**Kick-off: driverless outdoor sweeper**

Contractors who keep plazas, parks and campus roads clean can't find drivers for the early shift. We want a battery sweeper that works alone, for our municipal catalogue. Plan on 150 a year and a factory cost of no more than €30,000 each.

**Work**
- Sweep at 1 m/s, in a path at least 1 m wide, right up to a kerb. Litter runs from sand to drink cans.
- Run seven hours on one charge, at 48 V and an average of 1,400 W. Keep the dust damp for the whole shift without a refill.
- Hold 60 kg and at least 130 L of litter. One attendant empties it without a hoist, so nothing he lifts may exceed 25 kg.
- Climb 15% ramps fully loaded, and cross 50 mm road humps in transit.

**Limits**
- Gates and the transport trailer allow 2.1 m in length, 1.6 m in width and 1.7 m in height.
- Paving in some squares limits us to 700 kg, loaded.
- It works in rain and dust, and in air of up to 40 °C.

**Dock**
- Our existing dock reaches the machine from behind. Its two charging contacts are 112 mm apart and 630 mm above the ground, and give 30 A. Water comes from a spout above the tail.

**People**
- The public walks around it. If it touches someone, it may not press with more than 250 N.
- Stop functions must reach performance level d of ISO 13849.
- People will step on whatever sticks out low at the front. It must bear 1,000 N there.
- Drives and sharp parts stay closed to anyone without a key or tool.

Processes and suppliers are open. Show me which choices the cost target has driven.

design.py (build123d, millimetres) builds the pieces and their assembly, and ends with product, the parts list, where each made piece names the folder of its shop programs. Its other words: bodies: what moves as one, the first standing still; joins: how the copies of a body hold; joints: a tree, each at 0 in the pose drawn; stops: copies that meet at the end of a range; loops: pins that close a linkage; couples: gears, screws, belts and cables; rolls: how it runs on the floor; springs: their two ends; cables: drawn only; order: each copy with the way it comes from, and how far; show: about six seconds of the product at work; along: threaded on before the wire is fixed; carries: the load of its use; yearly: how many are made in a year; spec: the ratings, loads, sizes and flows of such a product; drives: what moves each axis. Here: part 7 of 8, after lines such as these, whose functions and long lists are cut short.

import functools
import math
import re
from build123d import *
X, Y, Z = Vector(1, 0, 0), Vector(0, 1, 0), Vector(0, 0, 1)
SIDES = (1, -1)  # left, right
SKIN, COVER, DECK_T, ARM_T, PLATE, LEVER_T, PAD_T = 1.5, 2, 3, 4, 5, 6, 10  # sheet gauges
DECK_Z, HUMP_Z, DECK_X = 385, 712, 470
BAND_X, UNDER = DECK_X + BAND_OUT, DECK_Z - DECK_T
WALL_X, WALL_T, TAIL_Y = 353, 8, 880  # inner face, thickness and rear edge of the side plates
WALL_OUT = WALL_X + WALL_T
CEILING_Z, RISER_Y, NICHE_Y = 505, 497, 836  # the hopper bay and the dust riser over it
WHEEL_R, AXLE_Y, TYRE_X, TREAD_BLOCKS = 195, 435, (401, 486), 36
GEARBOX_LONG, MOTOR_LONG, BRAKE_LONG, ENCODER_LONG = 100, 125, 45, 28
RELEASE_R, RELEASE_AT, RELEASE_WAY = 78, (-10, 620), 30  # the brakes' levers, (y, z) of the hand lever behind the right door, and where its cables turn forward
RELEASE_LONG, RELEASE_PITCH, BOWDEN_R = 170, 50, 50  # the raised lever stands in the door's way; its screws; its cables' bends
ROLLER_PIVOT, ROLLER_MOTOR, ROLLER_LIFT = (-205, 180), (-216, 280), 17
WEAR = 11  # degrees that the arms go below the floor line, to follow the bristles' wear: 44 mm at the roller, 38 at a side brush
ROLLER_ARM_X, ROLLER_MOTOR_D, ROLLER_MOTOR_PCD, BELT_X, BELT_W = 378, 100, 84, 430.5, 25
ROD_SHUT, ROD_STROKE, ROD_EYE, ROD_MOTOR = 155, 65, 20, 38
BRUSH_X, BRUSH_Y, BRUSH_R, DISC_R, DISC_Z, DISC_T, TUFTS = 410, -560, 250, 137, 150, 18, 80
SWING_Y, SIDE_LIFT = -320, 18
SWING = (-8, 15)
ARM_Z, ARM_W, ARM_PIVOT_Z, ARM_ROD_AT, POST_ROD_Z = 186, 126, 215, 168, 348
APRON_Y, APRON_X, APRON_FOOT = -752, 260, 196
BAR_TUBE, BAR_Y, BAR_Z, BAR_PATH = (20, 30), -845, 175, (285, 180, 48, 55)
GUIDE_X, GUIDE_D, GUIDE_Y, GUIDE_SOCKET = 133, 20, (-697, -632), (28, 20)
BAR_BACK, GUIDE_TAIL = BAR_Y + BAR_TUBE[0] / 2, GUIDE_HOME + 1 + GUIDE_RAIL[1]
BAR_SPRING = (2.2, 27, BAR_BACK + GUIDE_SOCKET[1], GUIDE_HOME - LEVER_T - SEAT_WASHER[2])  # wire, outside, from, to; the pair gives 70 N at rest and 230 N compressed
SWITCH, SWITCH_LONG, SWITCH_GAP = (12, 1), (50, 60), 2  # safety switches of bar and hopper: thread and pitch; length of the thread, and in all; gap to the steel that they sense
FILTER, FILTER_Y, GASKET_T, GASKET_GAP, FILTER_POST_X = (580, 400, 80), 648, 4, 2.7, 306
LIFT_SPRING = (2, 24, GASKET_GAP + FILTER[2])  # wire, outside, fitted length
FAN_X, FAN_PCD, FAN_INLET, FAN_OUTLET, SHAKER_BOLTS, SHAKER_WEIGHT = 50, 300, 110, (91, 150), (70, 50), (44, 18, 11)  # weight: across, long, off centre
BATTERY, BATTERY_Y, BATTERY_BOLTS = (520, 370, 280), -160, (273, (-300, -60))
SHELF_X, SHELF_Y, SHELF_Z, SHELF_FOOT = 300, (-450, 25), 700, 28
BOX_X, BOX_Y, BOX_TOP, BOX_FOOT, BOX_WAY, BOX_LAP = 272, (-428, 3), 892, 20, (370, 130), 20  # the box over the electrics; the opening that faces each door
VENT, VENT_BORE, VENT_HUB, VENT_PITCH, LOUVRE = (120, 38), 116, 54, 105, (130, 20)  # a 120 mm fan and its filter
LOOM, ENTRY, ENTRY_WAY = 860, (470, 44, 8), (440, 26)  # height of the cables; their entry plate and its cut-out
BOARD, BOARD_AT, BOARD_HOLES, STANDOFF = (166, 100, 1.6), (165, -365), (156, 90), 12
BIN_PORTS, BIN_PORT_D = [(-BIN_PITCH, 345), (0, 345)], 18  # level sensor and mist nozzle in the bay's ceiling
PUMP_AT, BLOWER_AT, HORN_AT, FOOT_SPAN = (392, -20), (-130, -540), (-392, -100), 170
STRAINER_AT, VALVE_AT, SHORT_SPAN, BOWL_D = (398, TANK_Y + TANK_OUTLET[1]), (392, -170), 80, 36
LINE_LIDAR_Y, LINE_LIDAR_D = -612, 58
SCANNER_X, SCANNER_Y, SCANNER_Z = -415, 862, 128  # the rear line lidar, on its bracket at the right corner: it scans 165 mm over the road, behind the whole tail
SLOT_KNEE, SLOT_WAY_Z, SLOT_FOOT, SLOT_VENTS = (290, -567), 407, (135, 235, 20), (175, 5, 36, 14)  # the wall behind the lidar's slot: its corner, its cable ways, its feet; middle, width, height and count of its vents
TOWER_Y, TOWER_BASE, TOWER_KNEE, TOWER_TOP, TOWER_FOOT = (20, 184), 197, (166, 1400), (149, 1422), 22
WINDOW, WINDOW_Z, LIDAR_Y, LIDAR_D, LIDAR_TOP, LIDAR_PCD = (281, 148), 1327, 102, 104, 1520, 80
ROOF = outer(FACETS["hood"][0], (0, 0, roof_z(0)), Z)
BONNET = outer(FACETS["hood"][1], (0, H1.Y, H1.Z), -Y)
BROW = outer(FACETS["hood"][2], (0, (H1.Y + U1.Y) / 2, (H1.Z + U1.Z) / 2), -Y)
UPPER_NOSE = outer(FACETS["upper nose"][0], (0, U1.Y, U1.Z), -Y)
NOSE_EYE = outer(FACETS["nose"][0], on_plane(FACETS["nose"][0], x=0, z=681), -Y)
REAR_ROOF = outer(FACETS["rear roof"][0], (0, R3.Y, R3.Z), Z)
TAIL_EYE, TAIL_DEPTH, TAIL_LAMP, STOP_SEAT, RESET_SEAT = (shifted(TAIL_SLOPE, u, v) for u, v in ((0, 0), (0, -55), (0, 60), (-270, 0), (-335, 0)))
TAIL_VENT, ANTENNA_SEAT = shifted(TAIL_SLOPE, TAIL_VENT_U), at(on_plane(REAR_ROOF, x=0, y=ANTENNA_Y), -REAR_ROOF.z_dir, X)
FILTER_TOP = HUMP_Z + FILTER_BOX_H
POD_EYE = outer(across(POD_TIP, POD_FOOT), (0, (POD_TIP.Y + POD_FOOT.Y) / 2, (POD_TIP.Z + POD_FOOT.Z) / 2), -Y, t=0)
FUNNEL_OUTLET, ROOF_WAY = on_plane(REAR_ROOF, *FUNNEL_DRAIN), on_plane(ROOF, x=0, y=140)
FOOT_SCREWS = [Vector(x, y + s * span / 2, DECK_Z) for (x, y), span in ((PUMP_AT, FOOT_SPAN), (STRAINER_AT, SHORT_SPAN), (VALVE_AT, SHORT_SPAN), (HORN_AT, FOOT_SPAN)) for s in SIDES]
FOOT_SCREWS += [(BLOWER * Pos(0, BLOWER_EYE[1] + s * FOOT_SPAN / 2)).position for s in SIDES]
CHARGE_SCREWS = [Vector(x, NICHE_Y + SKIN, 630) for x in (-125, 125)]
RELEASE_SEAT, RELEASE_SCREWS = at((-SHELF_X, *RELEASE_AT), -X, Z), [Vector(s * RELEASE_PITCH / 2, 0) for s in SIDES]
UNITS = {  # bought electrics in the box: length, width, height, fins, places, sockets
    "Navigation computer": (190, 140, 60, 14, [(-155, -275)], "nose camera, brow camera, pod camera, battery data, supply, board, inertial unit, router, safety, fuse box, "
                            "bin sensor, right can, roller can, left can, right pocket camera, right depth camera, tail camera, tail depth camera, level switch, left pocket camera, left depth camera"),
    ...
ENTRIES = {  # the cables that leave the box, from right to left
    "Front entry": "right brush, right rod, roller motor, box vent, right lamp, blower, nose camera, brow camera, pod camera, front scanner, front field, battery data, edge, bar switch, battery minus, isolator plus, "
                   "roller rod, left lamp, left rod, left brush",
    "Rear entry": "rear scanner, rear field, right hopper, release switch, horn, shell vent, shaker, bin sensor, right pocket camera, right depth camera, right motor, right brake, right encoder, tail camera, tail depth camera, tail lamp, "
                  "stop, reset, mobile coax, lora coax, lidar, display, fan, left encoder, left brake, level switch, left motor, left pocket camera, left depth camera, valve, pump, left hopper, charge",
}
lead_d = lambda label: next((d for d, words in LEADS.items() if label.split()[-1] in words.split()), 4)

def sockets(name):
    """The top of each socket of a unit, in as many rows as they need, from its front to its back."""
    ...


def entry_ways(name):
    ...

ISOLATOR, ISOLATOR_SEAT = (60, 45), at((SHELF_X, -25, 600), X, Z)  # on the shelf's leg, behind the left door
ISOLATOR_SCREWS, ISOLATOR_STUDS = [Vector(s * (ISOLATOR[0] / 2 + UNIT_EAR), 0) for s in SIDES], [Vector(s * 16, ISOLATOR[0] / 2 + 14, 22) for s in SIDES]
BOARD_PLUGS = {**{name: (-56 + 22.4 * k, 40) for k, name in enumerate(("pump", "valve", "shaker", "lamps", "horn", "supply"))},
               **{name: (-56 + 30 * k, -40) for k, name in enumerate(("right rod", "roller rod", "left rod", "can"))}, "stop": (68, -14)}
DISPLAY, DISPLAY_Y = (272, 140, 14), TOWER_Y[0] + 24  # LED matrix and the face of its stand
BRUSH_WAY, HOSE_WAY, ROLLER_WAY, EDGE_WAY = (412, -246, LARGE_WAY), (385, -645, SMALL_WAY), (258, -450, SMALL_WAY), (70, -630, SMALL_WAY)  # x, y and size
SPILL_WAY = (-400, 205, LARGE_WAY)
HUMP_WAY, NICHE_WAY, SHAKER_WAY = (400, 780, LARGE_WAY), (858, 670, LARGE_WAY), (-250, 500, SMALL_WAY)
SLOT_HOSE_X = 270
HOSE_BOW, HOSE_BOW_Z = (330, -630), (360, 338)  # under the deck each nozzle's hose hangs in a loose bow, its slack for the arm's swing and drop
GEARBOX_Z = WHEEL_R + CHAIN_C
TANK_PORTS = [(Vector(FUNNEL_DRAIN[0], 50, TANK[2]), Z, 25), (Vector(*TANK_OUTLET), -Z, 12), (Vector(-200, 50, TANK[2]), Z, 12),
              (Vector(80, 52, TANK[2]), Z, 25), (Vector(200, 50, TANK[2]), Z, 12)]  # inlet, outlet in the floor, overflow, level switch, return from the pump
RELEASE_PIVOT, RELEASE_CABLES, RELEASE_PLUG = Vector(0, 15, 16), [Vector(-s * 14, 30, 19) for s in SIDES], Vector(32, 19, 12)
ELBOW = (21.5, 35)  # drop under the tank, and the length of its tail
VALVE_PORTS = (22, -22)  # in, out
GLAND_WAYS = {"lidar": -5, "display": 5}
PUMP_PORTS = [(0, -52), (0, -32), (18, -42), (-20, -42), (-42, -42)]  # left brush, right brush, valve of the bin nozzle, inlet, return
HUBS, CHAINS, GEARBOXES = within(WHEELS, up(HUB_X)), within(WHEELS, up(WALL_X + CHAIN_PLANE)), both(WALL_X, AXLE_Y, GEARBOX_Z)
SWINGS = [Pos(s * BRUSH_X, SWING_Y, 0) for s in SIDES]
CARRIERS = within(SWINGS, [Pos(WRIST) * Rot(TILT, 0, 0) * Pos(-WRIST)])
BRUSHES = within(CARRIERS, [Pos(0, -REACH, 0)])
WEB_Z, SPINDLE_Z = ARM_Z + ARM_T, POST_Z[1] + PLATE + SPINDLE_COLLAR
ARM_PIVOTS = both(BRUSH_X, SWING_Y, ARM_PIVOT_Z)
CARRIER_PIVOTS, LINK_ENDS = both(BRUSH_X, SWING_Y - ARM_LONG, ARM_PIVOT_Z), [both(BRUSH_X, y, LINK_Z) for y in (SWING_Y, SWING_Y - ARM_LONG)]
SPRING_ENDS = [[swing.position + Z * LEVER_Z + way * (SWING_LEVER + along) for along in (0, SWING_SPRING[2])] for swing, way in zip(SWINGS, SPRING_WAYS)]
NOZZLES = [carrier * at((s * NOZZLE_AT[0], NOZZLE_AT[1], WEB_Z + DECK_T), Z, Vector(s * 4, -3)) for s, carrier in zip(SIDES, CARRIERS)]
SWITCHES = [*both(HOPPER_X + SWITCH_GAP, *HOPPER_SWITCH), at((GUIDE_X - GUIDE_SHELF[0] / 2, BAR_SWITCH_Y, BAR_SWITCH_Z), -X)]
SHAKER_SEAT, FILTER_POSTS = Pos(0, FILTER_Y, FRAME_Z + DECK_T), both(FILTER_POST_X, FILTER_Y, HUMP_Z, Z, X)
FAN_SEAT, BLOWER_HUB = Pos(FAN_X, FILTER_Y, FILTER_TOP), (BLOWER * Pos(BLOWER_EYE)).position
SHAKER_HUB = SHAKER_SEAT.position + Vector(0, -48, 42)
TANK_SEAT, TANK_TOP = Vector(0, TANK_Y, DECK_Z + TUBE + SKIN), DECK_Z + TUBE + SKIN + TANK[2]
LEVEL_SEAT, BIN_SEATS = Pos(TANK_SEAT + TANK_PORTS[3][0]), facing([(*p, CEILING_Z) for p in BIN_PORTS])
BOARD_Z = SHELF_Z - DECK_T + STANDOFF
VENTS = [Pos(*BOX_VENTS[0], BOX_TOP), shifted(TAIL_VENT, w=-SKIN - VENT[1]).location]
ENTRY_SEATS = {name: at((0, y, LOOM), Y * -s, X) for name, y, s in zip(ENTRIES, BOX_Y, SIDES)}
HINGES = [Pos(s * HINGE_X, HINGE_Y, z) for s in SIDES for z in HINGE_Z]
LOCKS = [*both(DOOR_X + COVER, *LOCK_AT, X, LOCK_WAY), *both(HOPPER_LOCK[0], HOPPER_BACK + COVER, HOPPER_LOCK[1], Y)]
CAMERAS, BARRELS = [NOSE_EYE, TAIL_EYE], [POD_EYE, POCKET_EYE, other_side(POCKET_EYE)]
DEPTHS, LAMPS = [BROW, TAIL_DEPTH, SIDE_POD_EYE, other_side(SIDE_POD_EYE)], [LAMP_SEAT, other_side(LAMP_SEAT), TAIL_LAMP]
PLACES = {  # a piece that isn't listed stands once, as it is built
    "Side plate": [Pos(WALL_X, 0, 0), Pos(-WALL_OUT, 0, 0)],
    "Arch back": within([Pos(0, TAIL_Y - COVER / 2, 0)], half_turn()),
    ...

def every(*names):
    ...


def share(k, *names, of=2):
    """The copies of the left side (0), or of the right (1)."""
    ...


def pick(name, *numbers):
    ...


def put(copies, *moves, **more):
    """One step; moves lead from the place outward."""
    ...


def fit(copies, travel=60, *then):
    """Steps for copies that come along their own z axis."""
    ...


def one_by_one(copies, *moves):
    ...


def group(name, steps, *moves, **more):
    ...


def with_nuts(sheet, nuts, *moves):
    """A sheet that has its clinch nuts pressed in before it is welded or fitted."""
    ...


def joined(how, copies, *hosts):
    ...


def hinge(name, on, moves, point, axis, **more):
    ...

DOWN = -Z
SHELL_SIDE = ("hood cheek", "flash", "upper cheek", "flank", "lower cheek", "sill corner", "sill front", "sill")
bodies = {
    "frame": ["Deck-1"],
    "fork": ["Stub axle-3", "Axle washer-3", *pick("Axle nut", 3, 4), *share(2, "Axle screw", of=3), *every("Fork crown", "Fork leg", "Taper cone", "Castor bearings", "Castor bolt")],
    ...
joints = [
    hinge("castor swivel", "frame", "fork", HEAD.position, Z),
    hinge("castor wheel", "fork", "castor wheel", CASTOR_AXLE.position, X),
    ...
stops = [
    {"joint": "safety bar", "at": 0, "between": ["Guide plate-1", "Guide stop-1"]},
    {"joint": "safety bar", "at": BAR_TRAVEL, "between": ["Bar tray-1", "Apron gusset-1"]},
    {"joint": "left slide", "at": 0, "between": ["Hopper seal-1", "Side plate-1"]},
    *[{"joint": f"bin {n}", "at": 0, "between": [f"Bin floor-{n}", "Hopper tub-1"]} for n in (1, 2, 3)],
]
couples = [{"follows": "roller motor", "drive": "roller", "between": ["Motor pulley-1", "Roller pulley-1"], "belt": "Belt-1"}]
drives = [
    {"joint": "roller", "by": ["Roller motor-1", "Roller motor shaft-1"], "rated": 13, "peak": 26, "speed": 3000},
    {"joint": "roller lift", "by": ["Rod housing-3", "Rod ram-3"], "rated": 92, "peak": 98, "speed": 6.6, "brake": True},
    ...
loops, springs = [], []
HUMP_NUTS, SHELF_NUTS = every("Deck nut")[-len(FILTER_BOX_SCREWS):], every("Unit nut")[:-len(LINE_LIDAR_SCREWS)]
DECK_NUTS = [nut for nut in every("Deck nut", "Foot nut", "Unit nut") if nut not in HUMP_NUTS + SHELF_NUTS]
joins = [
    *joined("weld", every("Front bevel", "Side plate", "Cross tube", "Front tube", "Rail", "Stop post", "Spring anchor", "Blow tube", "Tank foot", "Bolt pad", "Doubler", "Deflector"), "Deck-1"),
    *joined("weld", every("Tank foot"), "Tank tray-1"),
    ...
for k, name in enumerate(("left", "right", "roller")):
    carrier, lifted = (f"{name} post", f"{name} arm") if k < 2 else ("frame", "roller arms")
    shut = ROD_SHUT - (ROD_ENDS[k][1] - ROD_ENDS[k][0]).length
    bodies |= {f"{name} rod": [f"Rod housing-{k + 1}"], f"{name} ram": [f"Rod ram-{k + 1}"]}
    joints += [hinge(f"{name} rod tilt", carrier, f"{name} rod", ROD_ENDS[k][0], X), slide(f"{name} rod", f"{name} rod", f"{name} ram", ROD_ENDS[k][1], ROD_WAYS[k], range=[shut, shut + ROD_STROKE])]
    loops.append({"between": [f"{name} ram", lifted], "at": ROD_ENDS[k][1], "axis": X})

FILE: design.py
for k, (name, s) in enumerate(zip(("left", "right"), SIDES)):
    n, own = k + 1, lambda piece: f"{name.title()} {piece}-1"
    bodies |= {
        f"{name} wheel": share(k, "Wheel hub", "Bearing outer ring", "Circlip", "Wheel sprocket", "Sprocket screw", "Rim", "Tyre", "Wheel bolt", "Wheel cap", "Cap screw"),
        f"{name} gearbox shaft": share(k, "Gearbox shaft", "Drive sprocket") + pick("Set screw", n),
        f"{name} post": share(k, "Swing spindle", "Spindle washer", "Spindle nut", "Swing lever", "Swing post", "Pivot tube", "Link boss", "Rod lug") + pick("Shoulder screw", 4 * n) + pick("Bush", 2 * k + 1, 2 * n)
        + pick("Rod bolt", 2 * k + 1) + pick("Rod nut", 2 * k + 1),
        f"{name} arm": share(k, "Brush arm", "Arm lug", "Arm pin", "Pivot washer", "Pivot nut") + pick("Rod bolt", 2 * n) + pick("Rod nut", 2 * n),
        f"{name} link": share(k, "Top link"),
        f"{name} carrier": share(k, "Motor carrier", "Carrier nut", "Brush motor", "Brush motor screw", "Bracket nut", "Nozzle bracket", "Nozzle", "Nozzle screw") + share(k, "Shoulder screw")[:3],
        f"{name} brush": share(k, "Brush shaft", "Brush hub", "Brush pin", "Brush disc", "Straw bristles", "Brown bristles", "Disc screw"),
        f"{name} door": share(k, "Door", "Door seal", "Door stud", "Hinge socket half") + pick("Lock barrel", n) + pick("Lock nut", n),
        f"{name} lock": pick("Lock plug", n) + pick("Lock cam", n),
        f"{name} hopper lock": pick("Lock plug", n + 2) + pick("Lock cam", n + 2),
    }
    joints += [
        hinge(f"{name} wheel", "frame", f"{name} wheel", HUBS[k].position, X),
        hinge(f"{name} gearbox", "frame", f"{name} gearbox shaft", GEARBOXES[k].position, X),
        hinge(f"{name} swing", "frame", f"{name} post", SWINGS[k].position + Z * UNDER, Z * -s, range=list(SWING)),
        hinge(f"{name} lift", f"{name} post", f"{name} arm", ARM_PIVOTS[k].position, -X, range=[-WEAR, SIDE_LIFT]),
        hinge(f"{name} link", f"{name} post", f"{name} link", LINK_ENDS[0][k].position + X * (s * ARM_W / 2), -X),
        hinge(f"{name} wrist", f"{name} arm", f"{name} carrier", CARRIER_PIVOTS[k].position, X),
        hinge(f"{name} brush", f"{name} carrier", f"{name} brush", (BRUSHES[k] * Pos(0, 0, WEB_Z)).position, Plane(BRUSHES[k]).z_dir * -s),
        hinge(f"{name} door", "frame", f"{name} door", HINGES[2 * k].position, Z * s, range=[0, 170], after={f"{name} lock": 90}, lifts_off=True),
        hinge(f"{name} lock", f"{name} door", f"{name} lock", LOCKS[k].position, -X, range=[0, 90], holds_by=[f"Lock barrel-{n}", f"Lock plug-{n}"]),
        hinge(f"{name} hopper lock", "hopper", f"{name} hopper lock", LOCKS[k + 2].position, Y * -s, range=[0, 90], holds_by=[f"Lock barrel-{n + 2}", f"Lock plug-{n + 2}"]),
    ]
    loops.append({"between": [f"{name} link", f"{name} carrier"], "at": LINK_ENDS[1][k].position + X * (s * ARM_W / 2), "axis": X})
    stops += [{"joint": f"{name} swing", "at": end, "between": [f"Swing lever-{n}", f"Stop post-{n}"]} for end in SWING]
    stops.append({"joint": f"{name} door", "at": 0, "between": [f"Door seal-{n}", own("flank")]})
    couples.append({"follows": f"{name} gearbox", "drive": f"{name} wheel", "between": [f"Drive sprocket-{n}", f"Wheel sprocket-{n}"], "belt": f"Chain-{n}"})
    springs += [
        {"copy": f"Swing spring-{n}", "from": [f"{name} post", SPRING_ENDS[k][0]], "to": ["frame", SPRING_ENDS[k][1]]},
        {"copy": f"Bar spring-{n}", "from": ["safety bar", (s * GUIDE_X, BAR_SPRING[2], BAR_Z)], "to": ["frame", (s * GUIDE_X, BAR_SPRING[3], BAR_Z)]},
        {"copy": f"Lift spring-{n}", "from": ["frame", FILTER_POSTS[k].position], "to": ["frame", FILTER_POSTS[k].position + Z * LIFT_SPRING[2]]},
    ]
    drives += [
        {"joint": f"{name} wheel", "by": [f"Gearbox-{n}", f"Gearbox shaft-{n}"], "rated": 125, "peak": 250, "speed": 295, "brake": True},
        {"joint": f"{name} brush", "by": [f"Brush motor-{n}", f"Brush shaft-{n}"], "rated": 7, "peak": 14, "speed": 600},
        {"joint": f"{name} lift", "by": [f"Rod housing-{n}", f"Rod ram-{n}"], "rated": 84, "peak": 90, "speed": 7, "brake": True},
    ]
    joins += [
        *joined("weld", share(k, "Dust strip", "Case stay", "Cover stay", "Jack lug", "Arch back") + [own("arch")], f"Side plate-{n}"),
        *joined("weld", share(k, "Apron gusset", "Guide stop"), f"Guide shelf-{n}"), [f"Guide plate-{n}", f"Guide rod-{n}", "weld"], [f"Sprocket cap-{n}", f"Chain case-{n}", "weld"],
        [f"Doubler-{n}", f"Rail-{n}", "weld"], [f"Guide pin-{n}", f"Guide socket-{n}", "press"], [f"Cover seal-{n}", f"Box cover-{n}", "glue"],
        *joined("press", share(k, "Cover nut"), f"Box end-{n}"),
        [f"Bush-{5 + k}", f"Side plate-{n}", "press"],
        *joined("press", share(k, "Bearing outer ring"), f"Wheel hub-{n}"),
        [f"Circlip-{n}", f"Wheel hub-{n}", "snap"],
        *joined("press", share(k, "Dowel"), f"Roller hub-{n}"),
        *joined("press", share(k, "Baffle nut"), f"Baffle-{n}"),
        *joined("press", share(k, "Swing bush"), f"Swing housing-{n}"),
        *joined("press", pick("Bush", 2 * k + 1, 2 * n), f"Pivot tube-{n}"),
        [f"Swing spindle-{n}", f"Swing lever-{n}", "weld"],
        *joined("weld", share(k, "Swing lever", "Pivot tube", "Link boss", "Rod lug"), f"Swing post-{n}"),
        *joined("weld", share(k, "Arm lug"), f"Brush arm-{n}"),
        *joined("press", share(k, "Bracket nut"), f"Motor carrier-{n}"),
        [f"Brush pin-{n}", f"Brush hub-{n}", "press"],
        *joined("weld", share(k, "Post face", "Guard wing", "Weld nut"), f"Post back-{n}"),
        [f"Wing cap-{n}", f"Guard wing-{n}", "weld"],
        *joined("weld", [own("flash"), own("pod"), own("pocket"), own("flank"), "Hood-1"], own("hood cheek")),
        *joined("weld", [own("hood cheek"), own("flank"), "Rear roof-1", "Tail slope-1", "Tail-1"], own("rear flank")),
        *joined("weld", [own("flash"), own("lower cheek"), own("flank"), "Upper nose-1"], own("upper cheek")),
        *joined("weld", [own("sill corner"), own("sill front"), own("flank"), "Nose-1"], own("lower cheek")),
        *joined("weld", [own("sill"), f"Flash end-{n}", *share(k, "Hinge pad")], own("flank")),
        [own("sill corner"), "Nose sill-1", "weld"],
        *[[pin, pad, "weld"] for pin, pad in zip(share(k, "Hinge pin half"), share(k, "Hinge pad"))],
        *joined("press", share(k, "Shell nut")[:3], own("sill")),
        *joined("press", share(k, "Shell nut")[3:], own("rear flank")),
        *joined("weld", share(k, "Hinge socket half", "Door stud"), f"Door-{n}"),
        [f"Door seal-{n}", f"Door-{n}", "glue"], [f"Lamp-{n}", own("lower cheek"), "glue"], [f"Barrel camera-{n + 1}", own("pocket"), "glue"],
    ]


def frame_steps():
    steps = put("Deck-1") + fit(DECK_NUTS, 12) + one_by_one(every("Front bevel", "Front band"), Y * -100) + put(every("Side plate"), DOWN * 700) + put("Cross tube-1", DOWN * 400) + put("Front tube-1", DOWN * 100) + put(every("Rail"), DOWN * 100)
    steps += put(every("Doubler"), DOWN * 300) + put("Castor pad-1", DOWN * 100) + put(every("Anchor lug"), DOWN * 60) + put("Apron-1", DOWN * 100) + put(every("Stop post", "Spring anchor", "Blow tube"), DOWN * 300)
    steps += put(every("Apron gusset"), Y * 10, DOWN * 250) + put(every("Guide shelf"), DOWN * 100) + put(every("Guide stop"), DOWN * 100) + fit(every("Bolt pad"), 30)
    steps += put(share(0, "Jack lug"), X * 200) + put(share(1, "Jack lug"), X * -200) + with_nuts("Scanner bracket-1", every("Scanner nut"), X * -200)
    steps += with_nuts("Tunnel wall-1", every("Flap nut"), DOWN * 400) + put(every("Deflector"), DOWN * 300) + put("Tunnel sill-1", DOWN * 200) + put(every("Dust strip"), DOWN * 100) + put("Bay ceiling-1", Z * 400)
    steps += with_nuts("Tail panel-1", every("Tail nut"), Y * 100) + put(every("Tank foot"), Z * 400) + put("Tank tray-1", Z * 400) + with_nuts("Hump-1", HUMP_NUTS, Z * 150) + put("Left arch-1", X * 200) + put("Right arch-1", X * -200)
    steps += put(every("Arch back"), Y * 60) + fit(every("Cover stay", "Case stay"), 150) + fit(every("Filter post", "Filter stop"), 100)
    return steps + fit(every("Small deck grommet", "Large deck grommet", "Wall grommet"), 20) + fit(pick("Bush", 5, 6), 30)


def wheel_steps(k):
    n, out = k + 1, X * SIDES[k]
    bearing = lambda number: pick("Bearing inner ring", number) + pick("Bearing outer ring", number)
    hub = put(f"Wheel hub-{n}") + put(bearing(2 * k + 1), out * 130) + put(f"Bearing spacer-{n}", out * 130) + put(bearing(2 * n), out * 60) + put(f"Circlip-{n}", out * 60)
    hub += put(f"Wheel sprocket-{n}", out * -30) + fit(share(k, "Sprocket screw"), 40)
    steps = put(f"Stub axle-{n}", out * -200, DOWN * 300) + fit(share(k, "Axle screw", of=3), 150)
    steps += put(share(k, "Gearbox", "Gearbox shaft", "Traction motor", "Brake", "Encoder"), out * -56, Y * -300, Z * 300)
    steps += put(f"Gearbox yoke-{n}", out * 60, Vector(0, 30, -18), out * 150) + fit(share(k, "Gearbox screw"), 150)
    for m in (2 * k + 1, 2 * n):
        steps += group(f"jack {m}", put(f"Jack screw-{m}") + put(f"Jack nut-{m}", Z * 40), DOWN * 30, out * 150)
    steps += put(f"Drive sprocket-{n}", out * 150) + fit(pick("Set screw", n), 20, out * 150) + group(f"hub {n}", hub, out * 150) + fit(pick("Axle washer", n)) + fit(pick("Axle nut", n))
    steps += put(f"Chain-{n}", in_place="threaded")  # and closed by its connecting link
    return steps + group(f"chain case {n}", put(f"Chain case-{n}") + put(f"Sprocket cap-{n}", out * 40), out * 60, Vector(0, 20, -18), out * 150) + fit(share(k, "Case screw"), 150)


def castor_steps():
    head = put("Castor head-1") + put(["Taper cup-1", "Taper cone-1"], DOWN * 50) + put(["Taper cup-2", "Taper cone-2"], Z * 70) + put("Shaft seal-1", DOWN * 30)
    fork = put("Fork crown-1") + put(every("Fork leg"), DOWN * 40) + put("Stub axle-3", DOWN * 300) + fit(share(2, "Axle screw", of=3), 140)
    fork += put(every("Castor wheel", "Castor bearings"), DOWN * 200) + fit(["Castor bolt-1"], 170) + fit(["Axle nut-4"])
    steps = group("castor head", head, DOWN * 300) + fit(every("Head screw"), 200) + group("fork", fork, DOWN * 400)
    return steps + fit(["Axle washer-3"]) + fit(["Axle nut-3"]) + fit(["Dust cap-1"])


def baffle_steps(k):
    n, out = k + 1, X * SIDES[k]
    baffle = put(f"Baffle-{n}") + fit(share(k, "Baffle nut"), 20) + put(f"Skirt-{n}", out * 20) + put(share(k, "Skirt strip"), out * 20) + fit(share(k, "Skirt screw"), 30)
    return group(f"baffle {n}", baffle, out * 200) + fit(share(k, "Baffle screw"), 150)


def flap_steps():
    steps = put("Front flap-1", DOWN * 200) + put("Flap strip-1", Y * -20, DOWN * 200) + fit(every("Front flap screw"), 30, DOWN * 200)
    return steps + put("Flap-1", DOWN * 200) + put("Flap strip-2", Y * -20, DOWN * 200) + fit(every("Flap screw"), 30, DOWN * 200)


def roller_steps():
    unit = lambda k: put(share(k, "Unit housing", "Unit outer ring", "Unit inner ring"), X * (60 * SIDES[k])) + fit(share(k, "Unit bolt"))
    hub = lambda k: put(f"Roller hub-{k + 1}") + put(share(k, "Dowel"), X * (-50 * SIDES[k]))
    drive_arm = put("Drive arm-1") + put("Arm boss-2", X * -60) + fit(share(1, "Arm nut"), 20) + fit(every("Belt stay"), 20) + unit(1) + put(every("Roller motor", "Roller motor shaft"), X * 100) + fit(every("Roller motor screw"), 80)
    drive_arm += put("Motor pulley-1", X * -60) + fit(["Pulley screw-1"], 20, X * -60)
    lever = put("Lever boss-1") + put("Lift lever-1", X * 40) + put("Lift lever-2", X * -40)
    steps = baffle_steps(1) + group("lift lever", lever, Y * -50, DOWN * 350) + put("Pivot shaft-1", X * 950) + group("drive arm", drive_arm, X * -320)
    steps += group("broom shaft", hub(1) + put("Broom shaft-1", X * 200) + fit(["Hub pin-1"], 60), X * 1000)
    steps += fit(["Set screw-4"], 20, X * -100) + put("Roller pulley-1", X * -100) + fit(["Pulley pin-1"], 60, X * -100)
    steps += put("Belt-1", in_place="threaded")  # it is endless, and slips over the pulleys while the motor stands in its slots
    steps += put("Belt guard-1", X * -150) + fit(every("Belt guard screw"), 100)
    steps += put(every("Broom core", "Broom bristles"), X * 900) + group("idler hub", hub(0), X * 200) + baffle_steps(0)
    steps += group("idler arm", put("Idler arm-1") + put("Arm boss-1", X * 60) + fit(share(0, "Arm nut"), 20) + unit(0), X * 150) + fit(["Set screw-3"], 20, X * 100) + fit(["Unit cap-1"], 100)
    steps += fit(every("Boss bolt", "Lock pin"), 60, DOWN * 200) + put("Boss nut-1", Y * 14, DOWN * 200) + put("Boss nut-2", Y * 14, Z * 40, Y * -120, DOWN * 400) + put("Lock clip-1", DOWN * 200)
    return steps + put(["Rod housing-3", "Rod ram-3"], DOWN * 36, Y * -80, DOWN * 300) + fit(pick("Rod bolt", 5, 6), 60, Y * -50, DOWN * 400) + fit(pick("Rod nut", 5, 6), 45, Y * -50, DOWN * 400)


def brush_steps(k):
    n, out = k + 1, X * SIDES[k]
    housing = put(f"Swing housing-{n}") + fit(share(k, "Swing bush"), 30)
    post = put(f"Swing post-{n}") + put(f"Pivot tube-{n}", out * 100) + put(f"Link boss-{n}", out * 40) + put(share(k, "Rod lug"), Y * -40) + put(f"Swing lever-{n}", Z * 30) + put(f"Swing spindle-{n}", Z * 30)
    arm = put(f"Brush arm-{n}") + put(share(k, "Arm lug"), Z * 80)
    unit = post + fit(pick("Bush", 2 * k + 1, 2 * n), 30) + group(f"arm {n}", arm, Y * -120) + put(f"Arm pin-{n}", out * 150) + fit([f"Pivot washer-{n}"]) + fit([f"Pivot nut-{n}"])
    unit += put([f"Rod housing-{n}", f"Rod ram-{n}"], Vector(0, -150, 130)) + fit(pick("Rod bolt", 2 * k + 1, 2 * n), 90) + fit(pick("Rod nut", 2 * k + 1, 2 * n), 60)
    unit += with_nuts(f"Motor carrier-{n}", share(k, "Bracket nut"), Y * -80) + put(f"Top link-{n}", out * 40) + fit(share(k, "Shoulder screw")) + fit(share(k, "Carrier nut"), 20, Y * -30, Z * 200)
    unit += fit(share(k, "Brush motor", "Brush shaft"), 200) + fit(share(k, "Brush motor screw")) + fit([f"Brush hub-{n}"], -50) + fit([f"Brush pin-{n}"], 100)
    unit += put(f"Nozzle bracket-{n}", Vector(0, -60, 6)) + fit([f"Nozzle-{n}"]) + fit(share(k, "Nozzle screw"), 14, Y * -80, out * -200)
    steps = group(f"swing housing {n}", housing, Z * 60) + fit(share(k, "Housing screw"), 80) + group(f"brush unit {n}", unit, DOWN * 500)
    return steps + fit([f"Spindle washer-{n}"]) + fit([f"Spindle nut-{n}"]) + put(f"Swing spring-{n}", DOWN * 60)


def guard_steps():
    post = lambda k: put(f"Post back-{k + 1}") + fit(share(k, "Weld nut"), 80) + put(f"Post face-{k + 1}", Y * -80)
    guide = lambda n: put(f"Guide rod-{n}") + put(f"Guide plate-{n}", Z * 20) + put(f"Spring seat-{n}", Y * -150) + put(f"Bar spring-{n}", Y * -150)
    guard = put("Guard bar-1") + group("left post", post(0), X * 60) + group("right post", post(1), X * -60) + put("Guard rail-1", Y * -80)
    guard += [step for k, s in enumerate(SIDES) for name in ("Guard wing", "Wing cap") for step in put(f"{name}-{k + 1}", X * (60 * s))]
    bar = put("Safety bar-1") + put("Bar tray-1", DOWN * 40) + put(every("Guide socket"), Z * 60) + group("left guide", guide(1), Y * 100) + group("right guide", guide(2), Y * 100)
    bar += fit(every("Guide pin"), 60) + fit(every("Bar grommet"), 100) + put("Contact edge-1", Y * -60)
    steps = [step for k in (0, 1) for step in put(share(k, "Guide rail", "Guide carriage"), DOWN * 100)] + fit(every("Guide screw"), 30, Y * 200, DOWN * 400)
    steps += group("guard", guard, Y * -150) + fit(every("Guard screw"), 30, DOWN * 300) + group("safety bar", bar, DOWN * 200) + fit(every("Carriage screw"), 200)
    return steps + fit(["Safety switch-3"], 30, DOWN * 200) + fit(["Switch nut-3"], 70, DOWN * 200)


def shelf_steps():
    box = put("Box hood-1") + put("Box end-1", X * 60) + put("Box end-2", X * -60) + fit(every("Entry nut", "Cover nut"), 20) + fit(every(*ENTRIES), 30) + fit(every("Entry screw"), 30)
    box += fit(["Vent fan-1", "Vent rotor-1"]) + fit(pick("Vent filter", 1, 2)) + fit(share(0, "Vent screw") + every("Louvre screw"), 250)
    shelf = put("Shelf-1") + put(every("Standoff"), DOWN * 400) + fit(SHELF_NUTS + every("Release nut"), 20) + put(every(*UNITS), Z * 120) + fit(every("Unit screw")[:-2], 120) + put("Output board-1", Z * 120) + fit(every("Board screw"), 120)
    steps = group("shelf", shelf + put("Box seal-1", Z * 120), Z * 700) + fit(every("Shelf screw"), 700) + fit(["Isolator-1"], 200) + fit(every("Unit screw")[-2:], 200)
    steps += fit(every("Release base", "Release lever"), 200) + fit(every("Release screw"), 200) + group("electrics box", box, Z * 400) + fit(every("Box screw"), 40)
    for k, s in enumerate(SIDES):
        steps += group(f"box cover {k + 1}", put(f"Box cover-{k + 1}") + fit([f"Cover seal-{k + 1}"], -20), X * (250 * s)) + fit(share(k, "Cover screw"), 250)
    return steps


def deck_steps():
    box = put("Filter hood-1") + put("Filter front-1", Y * -40) + put("Filter back-1", Y * 40) + fit(every("Lid nut"), 20, DOWN * 300) + fit(every("Fan nut", "Filter grommet"), 300)
    box += put(every("Fan housing", "Fan motor", "Impeller"), Z * 60) + fit(every("Fan screw"), 200)
    shaker = put("Shaker frame-1") + fit(every("Shaker stud"), -30) + put(every("Shaker", "Shaker weight"), Z * 60) + fit(every("Shaker nut"), 100)
    wall = put("Slot wall-1") + put("Slot roof-1", Z * 40) + fit(every("Small slot grommet", "Large slot grommet"), 20)
    foot_screws, plinth_screws = every("Foot screw")[:len(FOOT_SCREWS)], every("Foot screw")[len(FOOT_SCREWS):]
    steps = put("Filter gasket-1", Z * 120) + put("Filter-1", Z * 120) + fit(every("Lift spring"), 120) + group("shaker", shaker, Z * 60) + fit(every("Filter ring"), 100) + fit(every("Filter knob"), 100)
    steps += group("filter box", box, Z * 300) + fit(every("Filter box screw"), 400) + put("Filter lid-1", Y * 80) + fit(every("Lid screw"), 80)
    steps += put("Lidar plinth-1", Z * 700) + fit(plinth_screws, 40) + put("Line lidar-1", Z * 700) + fit(every("Plinth screw"), 700) + group("slot wall", wall, Z * 700) + fit(every("Slot screw"), 700)
    steps += put(every("Pump", "Strainer", "Valve", "Horn"), Z * 700) + put(every("Blower", "Blower impeller"), Z * 700) + fit(foot_screws, 40)
    steps += put(["Line lidar-2"], Y * 120) + fit(every("Scanner screw"), 120) + put(every("Charge block", "Charge plates"), Y * 120) + fit(every("Tail screw"), 120)
    steps += group("tank", put("Tank-1") + fit(every("Tank inlet", "Tank outlet", "Tank overflow", "Tank return", "Level switch")), Z * 700) + fit(every("Tie rod"), 700) + put("Tank bar-1", Z * 400) + fit(every("Tie nut"), 400)
    return steps + put("Battery-1", Z * 700) + fit(every("Battery bolt"), 700) + shelf_steps()


def lock_steps(n):
    return fit([f"Lock barrel-{n}", f"Lock plug-{n}"]) + fit([f"Lock nut-{n}"], -40)


def hopper_steps():
    hopper = put("Hopper door-1") + lock_steps(3) + lock_steps(4) + put("Hopper handle-1", Y * 60) + with_nuts("Hopper tub-1", every("Tub nut"), Y * -60) + put("Bin stop-1", Y * -60, Z * 400) + put(every("Hopper seal"), Y * -720)
    hopper += fit(every("Inner rail"), -40) + fit(every("Tub screw"), 40)
    for k in range(3):
        sides = share(k, "Bin side", of=3)
        hopper += group(f"bin {k + 1}", put(f"Bin floor-{k + 1}") + put(sides[0], X * 30) + put(sides[1], X * -30) + put(share(k, "Bin grip", of=3), Z * 60), Z * 450)
    steps = put(every("Bin sensor", "Bin nozzle"), DOWN * 500) + fit(every("Bulkhead nut"), 300) + fit(every("Outer rail"), 60, DOWN * 300) + fit(every("Rail screw"), 60, DOWN * 300) + put(every("Middle rail"), Y * 750)
    steps += fit(pick("Safety switch", 1, 2), 160) + fit(pick("Switch nut", 1, 2), 160)
    return steps + group("hopper", hopper, Y * 750) + fit(["Lock cam-3"], -54, X * -150, Z * 400) + fit(["Lock cam-4"], -54, X * 150, Z * 400)


def shell_steps():
    steps = put("Hood-1") + put("Rear roof-1", Z * 100) + one_by_one(every("Tail slope", "Tail"), Y * 100) + one_by_one(every("Upper nose", "Nose", "Nose sill"), Y * -150) + put("Nose pod-1", BONNET.z_dir * 100)
    steps += put("Fan duct-1", Y * -100, DOWN * 500) + with_nuts("Panel frame-1", every("Panel nut"), UPPER_NOSE.z_dir * -30, Y * 200, DOWN * 600)
    for k, (name, s) in enumerate(zip(("Left", "Right"), SIDES)):
        out = X * (250 * s)
        steps += one_by_one([f"{name} {piece}-1" for piece in SHELL_SIDE], out) + put(f"{name} rear flank-1", out + Y * 40) + put(f"Flash end-{k + 1}", Y * 30, -out, DOWN * 800) + put(f"{name} pod-1", out) + put(f"{name} pocket-1", out * -0.4, DOWN * 800)
        steps += put(share(k, "Hinge pad"), out) + put(share(k, "Hinge pin half"), out) + fit(share(k, "Shell nut"), 15, -out, DOWN * 400)
    steps += fit(every("Roof nut", "Hatch nut", "Roof gland"), 20)
    steps += fit(every("Lamp", "Camera"), -60) + fit(every("Depth camera")[:2], -60) + fit(["Depth camera-3"], -5, X * -120, DOWN * 800) + fit(["Depth camera-4"], -5, X * 120, DOWN * 800)
    steps += fit(pick("Camera screw", 1, 2, 5, 6), 12, Y * -150) + fit(pick("Camera screw", 3, 4, 7, 8)) + fit(pick("Camera screw", 9, 10), 8, X * 150) + fit(pick("Camera screw", 11, 12), 8, X * -150)
    steps += fit(every("Barrel camera")) + put(every("Stop body", "Stop head"), STOP_SEAT.z_dir * 80) + fit(["Reset button-1"], 80) + fit(every("Stop nut", "Reset nut"), -70)
    steps += fit(["Vent fan-2", "Vent rotor-2"], -60) + fit(["Vent filter-3"]) + fit(share(1, "Vent screw")) + fit(["Antenna-1"], -60) + fit(["Antenna nut-1"])
    stand = put("Display stand-1") + put("Display-1", Y * -40) + fit(every("Display screw"), 120)
    tower = put("Tower-1") + put("Tower front-1", Y * -40) + put("Tower back-1", Y * 40) + put("Window-1", Y * 20, DOWN * 300)
    tower += put(every("Lidar foot", "Lidar base", "Lidar window", "Lidar cap", "Lidar post"), Z * 40) + fit(every("Lidar screw"), 300)
    steps += group("display", stand, Z * 60) + fit(pick("Roof screw", 5, 6), 220) + group("tower", tower, Z * 260) + fit(pick("Roof screw", 1, 2, 3, 4), 300)
    steps += put("Funnel-1", Z * 80) + fit(every("Sealing washer"), 80) + fit(every("Roof screw")[6:], 80) + fit(["Funnel tail-1"], 100)
    for k, s in enumerate(SIDES):
        door = put(f"Door-{k + 1}") + put(share(k, "Hinge socket half"), X * (60 * s)) + put(share(k, "Door stud"), X * (-60 * s))
        door += put(share(k, "Door seal"), X * (-60 * s)) + lock_steps(k + 1)
        steps += group(f"door {k + 1}", door, Z * 20, Vector(4 * s, -12), X * (150 * s), turn={"at": HINGES[2 * k].position, "axis": Z * s, "angle": 30}) + fit([f"Lock cam-{k + 1}"], -60, DOWN * 500)
    steps += fit(["Panel seal-1"], 20, Y * -200) + group("service panel", put("Service panel-1") + fit(["Oval-1"], 20), UPPER_NOSE.z_dir * 20, Y * -200)
    return steps + fit(["Tail hatch-1"]) + fit(every("Panel screw", "Hatch screw"), 20)


def closing_steps(k):
    n, out = k + 1, X * (150 * SIDES[k])
    steps = fit(share(k, "Shell screw")[:3], 60, out) + fit(share(k, "Shell screw")[3:], 20)
    steps += put(share(k, "Rim", "Tyre"), out) + fit(share(k, "Wheel bolt"), 120) + put(f"Wheel cap-{n}", out) + fit(share(k, "Cap screw"))
    steps += put(("Left side cover-1", "Right side cover-1")[k], out) + fit(every("Star knob")[3 * k:3 * n])
    return steps + fit(share(k, "Brush disc", "Straw bristles", "Brown bristles"), -200) + fit(share(k, "Disc screw"), 200)


order = [
    *frame_steps(), *wheel_steps(0), *wheel_steps(1), *flap_steps(), *castor_steps(), *roller_steps(), *guard_steps(), *brush_steps(0), *brush_steps(1), *hopper_steps(), *deck_steps(),
    *group("shell", shell_steps(), Z * 800), *closing_steps(0), *closing_steps(1),
]


def lead(d, *points, finish="black rubber", radius=0):
    """A cable through corners, each rounded to over three diameters. A body's name hands the points after it to that body, with a free loop before them."""
    runs, through = [["frame"]], []
    for p in points:
        runs.append([p]) if isinstance(p, str) else runs[-1].append(p.position if isinstance(p, Location) else Vector(*p))
    for body, *run in (r for r in runs if len(r) > 1):
        ways = [(b - a).normalized() for a, b in zip(run, run[1:])]
        through.append([body, run[0], ways[0]])
        for corner, before, after in zip(run[1:], ways, ways[1:]):
            back = max(radius, BEND_R * d) * math.tan(math.radians(before.get_angle(after) / 2))
            through += [[body, corner - before * back, before], [body, corner + after * back, after]]
        through.append([body, run[-1], ways[-1]])
    return {"d": d, "finish": finish, "through": through}


def plug(name, label, k=0):
    """A socket of a unit in the box, or of the output board."""
    if name == "Output board":
        return Vector(*BOARD_AT, BOARD_Z + BOARD[2]) + Vector(*BOARD_PLUGS[label])
    return PLACES[name][k].position + sockets(name)[label]


def over(p, z):
    return Vector(p.X, p.Y, z)


def run_from(d, socket, z, *points, **more):
    """Up from a socket to the loom's height z, and on through points."""
    return lead(d, socket, over(socket, z), *points, **more)


def link(a, b, z=LOOM - 25, **more):
    """From socket to socket, inside the box."""
    return run_from(lead_d(a[1]), plug(*a), z, over(plug(*b), z), plug(*b), **more)


def leaves(label, socket, *points, **more):
    """From a socket, through its insert in an entry plate, and on through points; a number for a point is the height that it goes to just outside the box."""
    name = next(name for name in ENTRIES if label in entry_ways(name))
    inside, outside = ((ENTRY_SEATS[name] * Pos(entry_ways(name)[label], 0, w)).position for w in (-41, 47))
    return run_from(lead_d(label), plug(*socket), LOOM - 45, inside, outside, *(over(outside, p) if isinstance(p, int | float) else p for p in points), **more)


def behind(plane, depth, back=40):
    return [plane.from_local_coords((0, 0, -depth - back)), plane.from_local_coords((0, 0, -depth))]


def down_to(z, x, y, low):
    return [(x, y, z), (x, y, low)]


# Supply rails
#   48 V, 150 A: battery, isolator, main fuse box. The charge plates reach it on a 40 A branch, and the converter on one of 15 A.
#   48 V switched, 150 A: two contactors in series, fuse box. Its 40 A branches feed the three motor drivers (two wheels and the roller, 36 A peak, 6 mm2),
#     and its 7.5 A branches the drivers built into the brush motors (4 A peak each), the fan (6 A) and the blower (5 A), whose cables also carry CAN.
#   24 V, 25 A: converter, small fuse box. It feeds computer, router, safety relay, output board and the two vent fans (0.3 A each), none of which a stop switches off.
#     The router feeds the lidars and the display through their network cables; the computer feeds and reads the bin sensor and the tank's level switch.
#     Two coaxial leads join the router to the antenna on the roof.
#   24 V switched, 10 A: from the output board's 10 A fuse through the safety relay, and back to the board. It feeds the push rods, the shaker, the pump and the valve.
#   5 V, 6 A: the computer's USB ports feed the nine cameras and the inertial unit.
# The 10 mm leads of the battery, isolator, contactors and 48 V fuse boxes are single cores, red for plus; every other cable carries both poles.
# Each wheel driver works its motor by one cable. The encoder's cable goes to the safety relay, which reads speed and direction and passes the signal on to the driver.
# The output board has a bridge for each push rod (2.7 A at most), which it cuts off after 5 s, and switches pump, valve, shaker, horn and the lamps, which flash as the beacon; it takes its orders by CAN.
#   Its supply, the stop loop, the push rods, the other loads that a stop cuts, and lamps and horn each have a plug series of their own.
# The pump runs steadily, and its relief valve holds 5 bar by sending the rest back to the tank: the brush nozzles take 34 L in a shift of 7 hours.
#   The valve lets the bin nozzle damp the bins only while the fan stands.
# One vent fan blows outside air into the shell at the tail, which leaves by the slot wall; the other blows the shell's air through the box.
# Stops
#   The safety relay feeds the two 24 V spring brakes itself. The stop button opens them, both contactors, the drivers' safe torque off and the switched 24 V rail, each on two channels.
#   The relay reads the contactors back, and starts again only from the reset button. Lamps, horn and computer stay on.
#   The front line lidar's field reaches 1 m past the bar; the machine needs 0.73 m to slow from 1 m/s down a wet 15% ramp. With anything in that field it creeps at 0.1 m/s, and the relay stops it if an encoder shows more.
#   The contact edge and the bar's switch stop it in the same way as the button. From 0.1 m/s that takes 20 mm of the bar's 40 down a wet 15% ramp (4 to trip, 9 in 90 ms of delay, 7 of braking), at 150 N.
#   While either is tripped the relay only lets it back off: it stops it again if a wheel turns forward.
#   It reverses at 0.1 m/s at most, and anything in the rear field stops it. The dock's contacts reach over that field on an arm, so that it stays live while docking.
#   The hopper's two switches stop it in the same way as soon as the drawer leaves its place.
#   The lever behind the locked right door opens both brakes by Bowden cables, so that a dead machine can be pushed; its switch keeps the drives off meanwhile, and the door won't shut until it is back.
# Cables that run together are tied into looms; the ties and the hoses' clips aren't drawn
BEND_R, RED_LEAD, HOSE = 3.2, "red rubber", "dark grey rubber"
COMPUTER, DRIVER, RELAY, OUTPUTS, MAIN, SWITCHED, SERVICE = "Navigation computer", "Motor driver", "Safety relay", "Output board", "Main fuse box", "Fuse box", "Small fuse box"
TERMINAL_Y, TERMINAL_Z, FRONT_RISE, HIGH_WAY = BATTERY_Y - BATTERY[1] / 2 - 18, DECK_Z + BATTERY[2] - 60, SHELF_Y[0] - 25, FILTER_TOP + 118
to_battery = lambda x: [(x, FRONT_RISE, 720), (x, FRONT_RISE, TERMINAL_Z), (x, TERMINAL_Y, TERMINAL_Z)]
to_arch = lambda s, u, v, low: [(s * HUMP_WAY[0], 300, LOOM), *down_to(LOOM, s * HUMP_WAY[0] + u, HUMP_WAY[1] + v, low)]
to_slot = lambda x: [760, *down_to(620, x, SLOT_KNEE[1] + 40, SLOT_WAY_Z)]
under_deck = lambda u, low: [*to_slot(EDGE_WAY[0] + u), *down_to(SLOT_WAY_Z, EDGE_WAY[0] + u, EDGE_WAY[1], low)]
to_switch = lambda k: [SWITCHES[k] * Pos(0, 0, SWITCH_LONG[1] + back) for back in (20, 0)]
under_shelf = lambda x, low: [(x, FRONT_RISE, 760), (x, FRONT_RISE, 650), *down_to(560, x, ROLLER_WAY[1], low)]
through_roof = lambda label, high: [HIGH_WAY, *(ROOF_WAY + X * GLAND_WAYS[label] + ROOF.z_dir * w for w in (-70, high))]
to_tail = lambda seat, depth: [HIGH_WAY, (seat.origin.X - 40, 730, HIGH_WAY), *behind(seat, depth, 25)]
pump_port = lambda k: Vector(*PUMP_AT, DECK_Z + 88) + Vector(*PUMP_PORTS[k])
valve_port = lambda k: Vector(*VALVE_AT, DECK_Z + 42) + Y * VALVE_PORTS[k]
rod_gland = lambda k, back: [PLACES["Rod housing"][k] * Pos(ROD_MOTOR, 0, z) for z in (14 - back, 14)]
SPILL, FILL, SUCTION = TANK_SEAT + TANK_PORTS[2][0] + Z * 22, TANK_SEAT + TANK_PORTS[0][0] + Z * 22, TANK_SEAT + TANK_PORTS[1][0] - Z * ELBOW[0]
STUDS = [(ISOLATOR_SEAT * Pos(p)).position for p in ISOLATOR_STUDS]

RETURN, RELEASE_LEAD = TANK_SEAT + TANK_PORTS[4][0] + Z * 22, (RELEASE_SEAT * Pos(RELEASE_PLUG)).position
cables = [
    lead(10, (210, TERMINAL_Y, TERMINAL_Z), (210, -400, TERMINAL_Z), (279, -400, TERMINAL_Z), (279, -300, STUDS[1].Z), STUDS[1] - Y * 130, STUDS[1], finish=RED_LEAD),
    leaves("isolator plus", (MAIN, "isolator plus"), 790, (STUDS[0].X, FRONT_RISE, 720), (STUDS[0].X, FRONT_RISE, STUDS[0].Z), STUDS[0], finish=RED_LEAD),
    leaves("battery minus", (MAIN, "battery minus"), 790, *to_battery(150)),
    leaves("battery data", (COMPUTER, "battery data"), 790, *to_battery(60)),
    leaves("charge", (MAIN, "charge"), *to_arch(1, 0, 3, NICHE_WAY[1]), (HUMP_WAY[0], *NICHE_WAY[:2]), (310, *NICHE_WAY[:2]), (200, NICHE_WAY[0], CHARGE_SCREWS[0].Z), (112, NICHE_WAY[0], CHARGE_SCREWS[0].Z)),
    *[link(a, b, finish=RED_LEAD) for a, b in (((MAIN, "plus"), ("Contactor", "in plus", 1)), (("Contactor", "out plus", 1), ("Contactor", "in plus")), (("Contactor", "out plus"), (SWITCHED, "plus")))],
    link((MAIN, "minus"), (SWITCHED, "minus")),
    link((MAIN, "converter"), ("Converter", "converter"), LOOM + 18),
    link(("Converter", "rail"), (SERVICE, "rail")),
    *[link((SERVICE, f"{label} supply"), (name, "supply"), LOOM - 40) for label, name in (("computer", COMPUTER), ("board", OUTPUTS), ("relay", RELAY), ("router", "Router"))],
    *[link((COMPUTER, label), to, LOOM - 50) for label, to in (("board", (OUTPUTS, "can")), ("inertial unit", ("Inertial unit", "computer")), ("router", ("Router", "computer")), ("safety", (RELAY, "computer")), ("fuse box", (SWITCHED, "can")))],
    *[link((name, f"{which} {label}"), (DRIVER, label, k), z) for k, which in enumerate(("left", "right", "roller")) for name, label, z in ((SWITCHED, "feed", LOOM - 60), (COMPUTER, "can", LOOM - 45), (RELAY, "stop", LOOM - 15))],
    *[link((RELAY, label), to, LOOM - 35) for label, to in (("first coil", ("Contactor", "coil")), ("second coil", ("Contactor", "coil", 1)), ("motor supply", (OUTPUTS, "stop")))],
    leaves("stop", (RELAY, "stop"), *to_tail(STOP_SEAT, 47)),
    leaves("reset", (RELAY, "reset"), *to_tail(RESET_SEAT, 47)),
    leaves("release switch", (RELAY, "release switch"), (RELEASE_LEAD.X, 50, LOOM), over(RELEASE_LEAD, 780), RELEASE_LEAD),
    *[leaves(label, socket, *to_arch(-1, u, 4, 620), *down_to(520, u - WALL_OUT - 12, 825, 260), *down_to(190, SCANNER_X + u, 825, SCANNER_Z + 13), (SCANNER_X + u, SCANNER_Y + ARM_T, SCANNER_Z + 13))
      for label, socket, u in (("rear scanner", ("Router", "rear scanner"), -4), ("rear field", (RELAY, "rear field"), 4))],
    *[leaves(label, socket, *to_slot(x), (x, LINE_LIDAR_Y + 42, SLOT_WAY_Z - 2)) for label, socket, x in (("front scanner", ("Router", "front scanner"), -5), ("front field", (RELAY, "front field"), 5))],
    leaves("edge", (RELAY, "edge"), *under_deck(-2.5, BAR_Z), (0, -680, BAR_Z), (0, APRON_Y + 20, BAR_Z), "safety bar", (0, BAR_BACK + 2, BAR_Z), (0, BAR_Y - BAR_TUBE[0] / 2, BAR_Z)),
    leaves("bar switch", (RELAY, "bar switch"), *under_deck(2.5, 260), over(to_switch(2)[0].position, 230), *to_switch(2)),
    leaves("box vent", (SERVICE, "box vent"), BOX_TOP + VENT[1] / 2, *(VENTS[0] * Pos(0, -VENT[0] / 2 - back, VENT[1] / 2) for back in (30, 0))),
    leaves("shell vent", (SERVICE, "shell vent"), HIGH_WAY, (-150, 730, HIGH_WAY), *(VENTS[1] * Pos(-VENT[0] / 2 - back, 0, VENT[1] / 2) for back in (30, 0))),
    *[leaves(label, ("Router", label), HIGH_WAY, *(ANTENNA_SEAT * Pos(x, 0, z) for z in (100, 16))) for label, x in (("mobile coax", -3), ("lora coax", 3))],
    leaves("roller motor", (DRIVER, "motor", 2), *under_shelf(-ROLLER_WAY[0], 345), "roller arms", *((-240, ROLLER_MOTOR[0] - ROLLER_MOTOR_D / 2 + y, ROLLER_MOTOR[1]) for y in (-10, 5))),
    leaves("roller rod", (OUTPUTS, "roller rod"), *under_shelf(ROLLER_WAY[0], 360), "roller rod", *rod_gland(2, 10)),
    leaves("fan", (SWITCHED, "fan"), HIGH_WAY, (FAN_X, 400, HIGH_WAY), (FAN_X, FILTER_Y - 40, HIGH_WAY)),
    leaves("blower", (SWITCHED, "blower"), 700, *down_to(600, BLOWER_HUB.X, BLOWER_HUB.Y - 34, BLOWER_HUB.Z + 30)),
    leaves("shaker", (OUTPUTS, "shaker"), FILTER_TOP + 40, *down_to(FILTER_TOP + 40, *SHAKER_WAY[:2], SHAKER_HUB.Z), (SHAKER_WAY[0], FILTER_Y + 80, SHAKER_HUB.Z), (0, FILTER_Y + 80, SHAKER_HUB.Z), (0, FILTER_Y + 48, SHAKER_HUB.Z)),
    leaves("pump", (OUTPUTS, "pump"), (PUMP_AT[0], 50, LOOM), *down_to(700, PUMP_AT[0], PUMP_AT[1] + 40, DECK_Z + 69)),
    leaves("valve", (OUTPUTS, "valve"), (405, 50, LOOM), (405, 20, 700), *down_to(660, *VALVE_AT, DECK_Z + 62)),
    leaves("horn", (OUTPUTS, "horn"), (HORN_AT[0], 50, LOOM), (HORN_AT[0], 50, 540), *down_to(480, *HORN_AT, DECK_Z + 36)),
    *[leaves(label, (OUTPUTS, "lamps"), 760, (seat.origin.X * 0.85, -500, 600), *behind(seat, SKIN + 6, 20)) for label, seat in zip(("left lamp", "right lamp"), LAMPS)],
    leaves("tail lamp", (OUTPUTS, "lamps"), *to_tail(TAIL_LAMP, SKIN + 6)),
    leaves("lidar", ("Router", "lidar"), *through_roof("lidar", 60), (0, LIDAR_Y, 1370), (0, LIDAR_Y, TOWER_TOP[1] + 15)),
    leaves("display", ("Router", "display"), *through_roof("display", 95), (GLAND_WAYS["display"], DISPLAY_Y, WINDOW_Z)),
    leaves("bin sensor", (COMPUTER, "bin sensor"), (-130, 250, LOOM), *down_to(LOOM, *BIN_PORTS[0], CEILING_Z + 60)),
    leaves("level switch", (COMPUTER, "level switch"), *down_to(LOOM, LEVEL_SEAT.position.X, LEVEL_SEAT.position.Y, TANK_TOP + 9)),
    *[leaves(label, (COMPUTER, label), *behind(seat, depth, 25)) for label, seat, depth in (("nose camera", NOSE_EYE, SKIN + 30), ("brow camera", BROW, SKIN + 22), ("pod camera", POD_EYE, 26))],
    *[leaves(label, (COMPUTER, label), *to_tail(seat, depth)) for label, seat, depth in (("tail camera", TAIL_EYE, SKIN + 30), ("tail depth camera", TAIL_DEPTH, SKIN + 22))],
    lead(31, FUNNEL_OUTLET - REAR_ROOF.z_dir * 26.5, FUNNEL_OUTLET - REAR_ROOF.z_dir * 125, over(FILL, 1000), FILL, finish=HOSE),
    lead(16, SUCTION + X * ELBOW[1], Vector(STRAINER_AT[0] - 42, SUCTION.Y, SUCTION.Z), finish=HOSE),
    run_from(16, Vector(*STRAINER_AT, DECK_Z + 58), 535, over(pump_port(3), 535), pump_port(3), finish=HOSE),
    run_from(16, SPILL, SPILL.Z + 60, *down_to(SPILL.Z + 60, *SPILL_WAY[:2], 300), finish=HOSE),  # the tank breathes and spills under the deck, clear of the electrics
    run_from(16, pump_port(4), 535, *down_to(535, pump_port(4).X, 75, RETURN.Z + 62), RETURN + Z * 62, RETURN, finish=HOSE),
    run_from(6, pump_port(2), 500, over(valve_port(0), 500), valve_port(0)),
    run_from(6, valve_port(1), 680, (380, 260, 680), *down_to(680, *BIN_PORTS[1], CEILING_Z + 34)),
]
for k, (name, s) in enumerate(zip(("left", "right"), SIDES)):
    on_swing = lambda *points: [(s * (BRUSH_X + u), SWING_Y + v, z) for u, v, z in points]
    to_drive = lambda by, x, z, y: [(s * by, 250, LOOM), *down_to(LOOM, s * x, 330, z), (s * x, AXLE_Y - y, z)]
    on_carrier = lambda *points: [CARRIERS[k] * Pos(s * u, v, z) for u, v, z in points]
    nozzle_top = lambda far: (NOZZLES[k] * Pos(14 - 0.62 * far, 0, 12 + 0.78 * far)).position
    motor_x, brake_x, release_z, side_eye = WALL_X - GEARBOX_LONG - 65, WALL_X - GEARBOX_LONG - MOTOR_LONG, GEARBOX_Z + RELEASE_R, DEPTHS[2 + k]
    bowden, bowden_y = (RELEASE_SEAT * Pos(RELEASE_CABLES[k])).position, 280 + 15 * k
    in_slot = [(345 - 8 * k, -240), (345 - 8 * k, -465 - 10 * k), (s * SLOT_HOSE_X, -520 + 30 * k), (s * SLOT_HOSE_X, -605)]
    cables += [
        leaves(f"{name} motor", (DRIVER, "motor", k), *to_drive(motor_x, motor_x, 680, 0), (s * motor_x, AXLE_Y, GEARBOX_Z + 68)),
        leaves(f"{name} brake", (RELAY, f"{name} brake"), *to_drive(60, brake_x - 6, GEARBOX_Z, 43.5)),
        leaves(f"{name} encoder", (RELAY, f"{name} encoder"), *to_drive(45, brake_x - BRAKE_LONG - 14, GEARBOX_Z + 33, 7)),
        link((RELAY, f"{name} driver encoder"), (DRIVER, "encoder", k), LOOM - 30),
        leaves(f"{name} hopper", (RELAY, f"{name} hopper"), *to_arch(s, 0, -6, 600), over(to_switch(k)[0].position, 480), *to_switch(k)),
        lead(5, (s * (brake_x - 32), AXLE_Y, release_z), (s * RELEASE_WAY, AXLE_Y, release_z), (s * RELEASE_WAY, bowden_y, release_z), (bowden.X, bowden_y, bowden.Z), bowden, finish="grey plastic", radius=BOWDEN_R),
        leaves(f"{name} brush", (SWITCHED, f"{name} brush"), (s * 330, FRONT_RISE, 780), (s * 385, -330, 700), *down_to(600, s * (BRUSH_WAY[0] + 4), BRUSH_WAY[1], 376), f"{name} post", *on_swing((40, 0, 305), (40, -8, 299)),
               f"{name} arm", *on_swing((36, -110, 240), (36, -130, 240)), f"{name} carrier", *on_carrier((24, -190, 232), (21, -194.6, 232))),
        leaves(f"{name} rod", (OUTPUTS, f"{name} rod"), (s * 330, FRONT_RISE, 765), (s * 377, -330, 695), *down_to(600, s * (BRUSH_WAY[0] - 4), BRUSH_WAY[1], 379), f"{name} post", *on_swing((38, 10, 350), (38, 0, 350)),
               f"{name} rod", *rod_gland(k, 4)),
        leaves(f"{name} pocket camera", (COMPUTER, f"{name} pocket camera"), 1000, *behind(BARRELS[1 + k], 26)),
        leaves(f"{name} depth camera", (COMPUTER, f"{name} depth camera"), 1000, *(over(side_eye.origin, 1110) - X * (s * x) for x in (140, 30)), side_eye.from_local_coords((0, 0, -SKIN - 22))),
        run_from(6, pump_port(k), 500 + 15 * k, (345, -130, 500 + 15 * k), *((x, y, SLOT_WAY_Z) for x, y in in_slot), *down_to(SLOT_WAY_Z, s * HOSE_WAY[0], HOSE_WAY[1], HOSE_BOW_Z[0]),
                 *((s * HOSE_BOW[0], HOSE_BOW[1], z) for z in HOSE_BOW_Z), f"{name} carrier", nozzle_top(46), nozzle_top(36)),
    ]
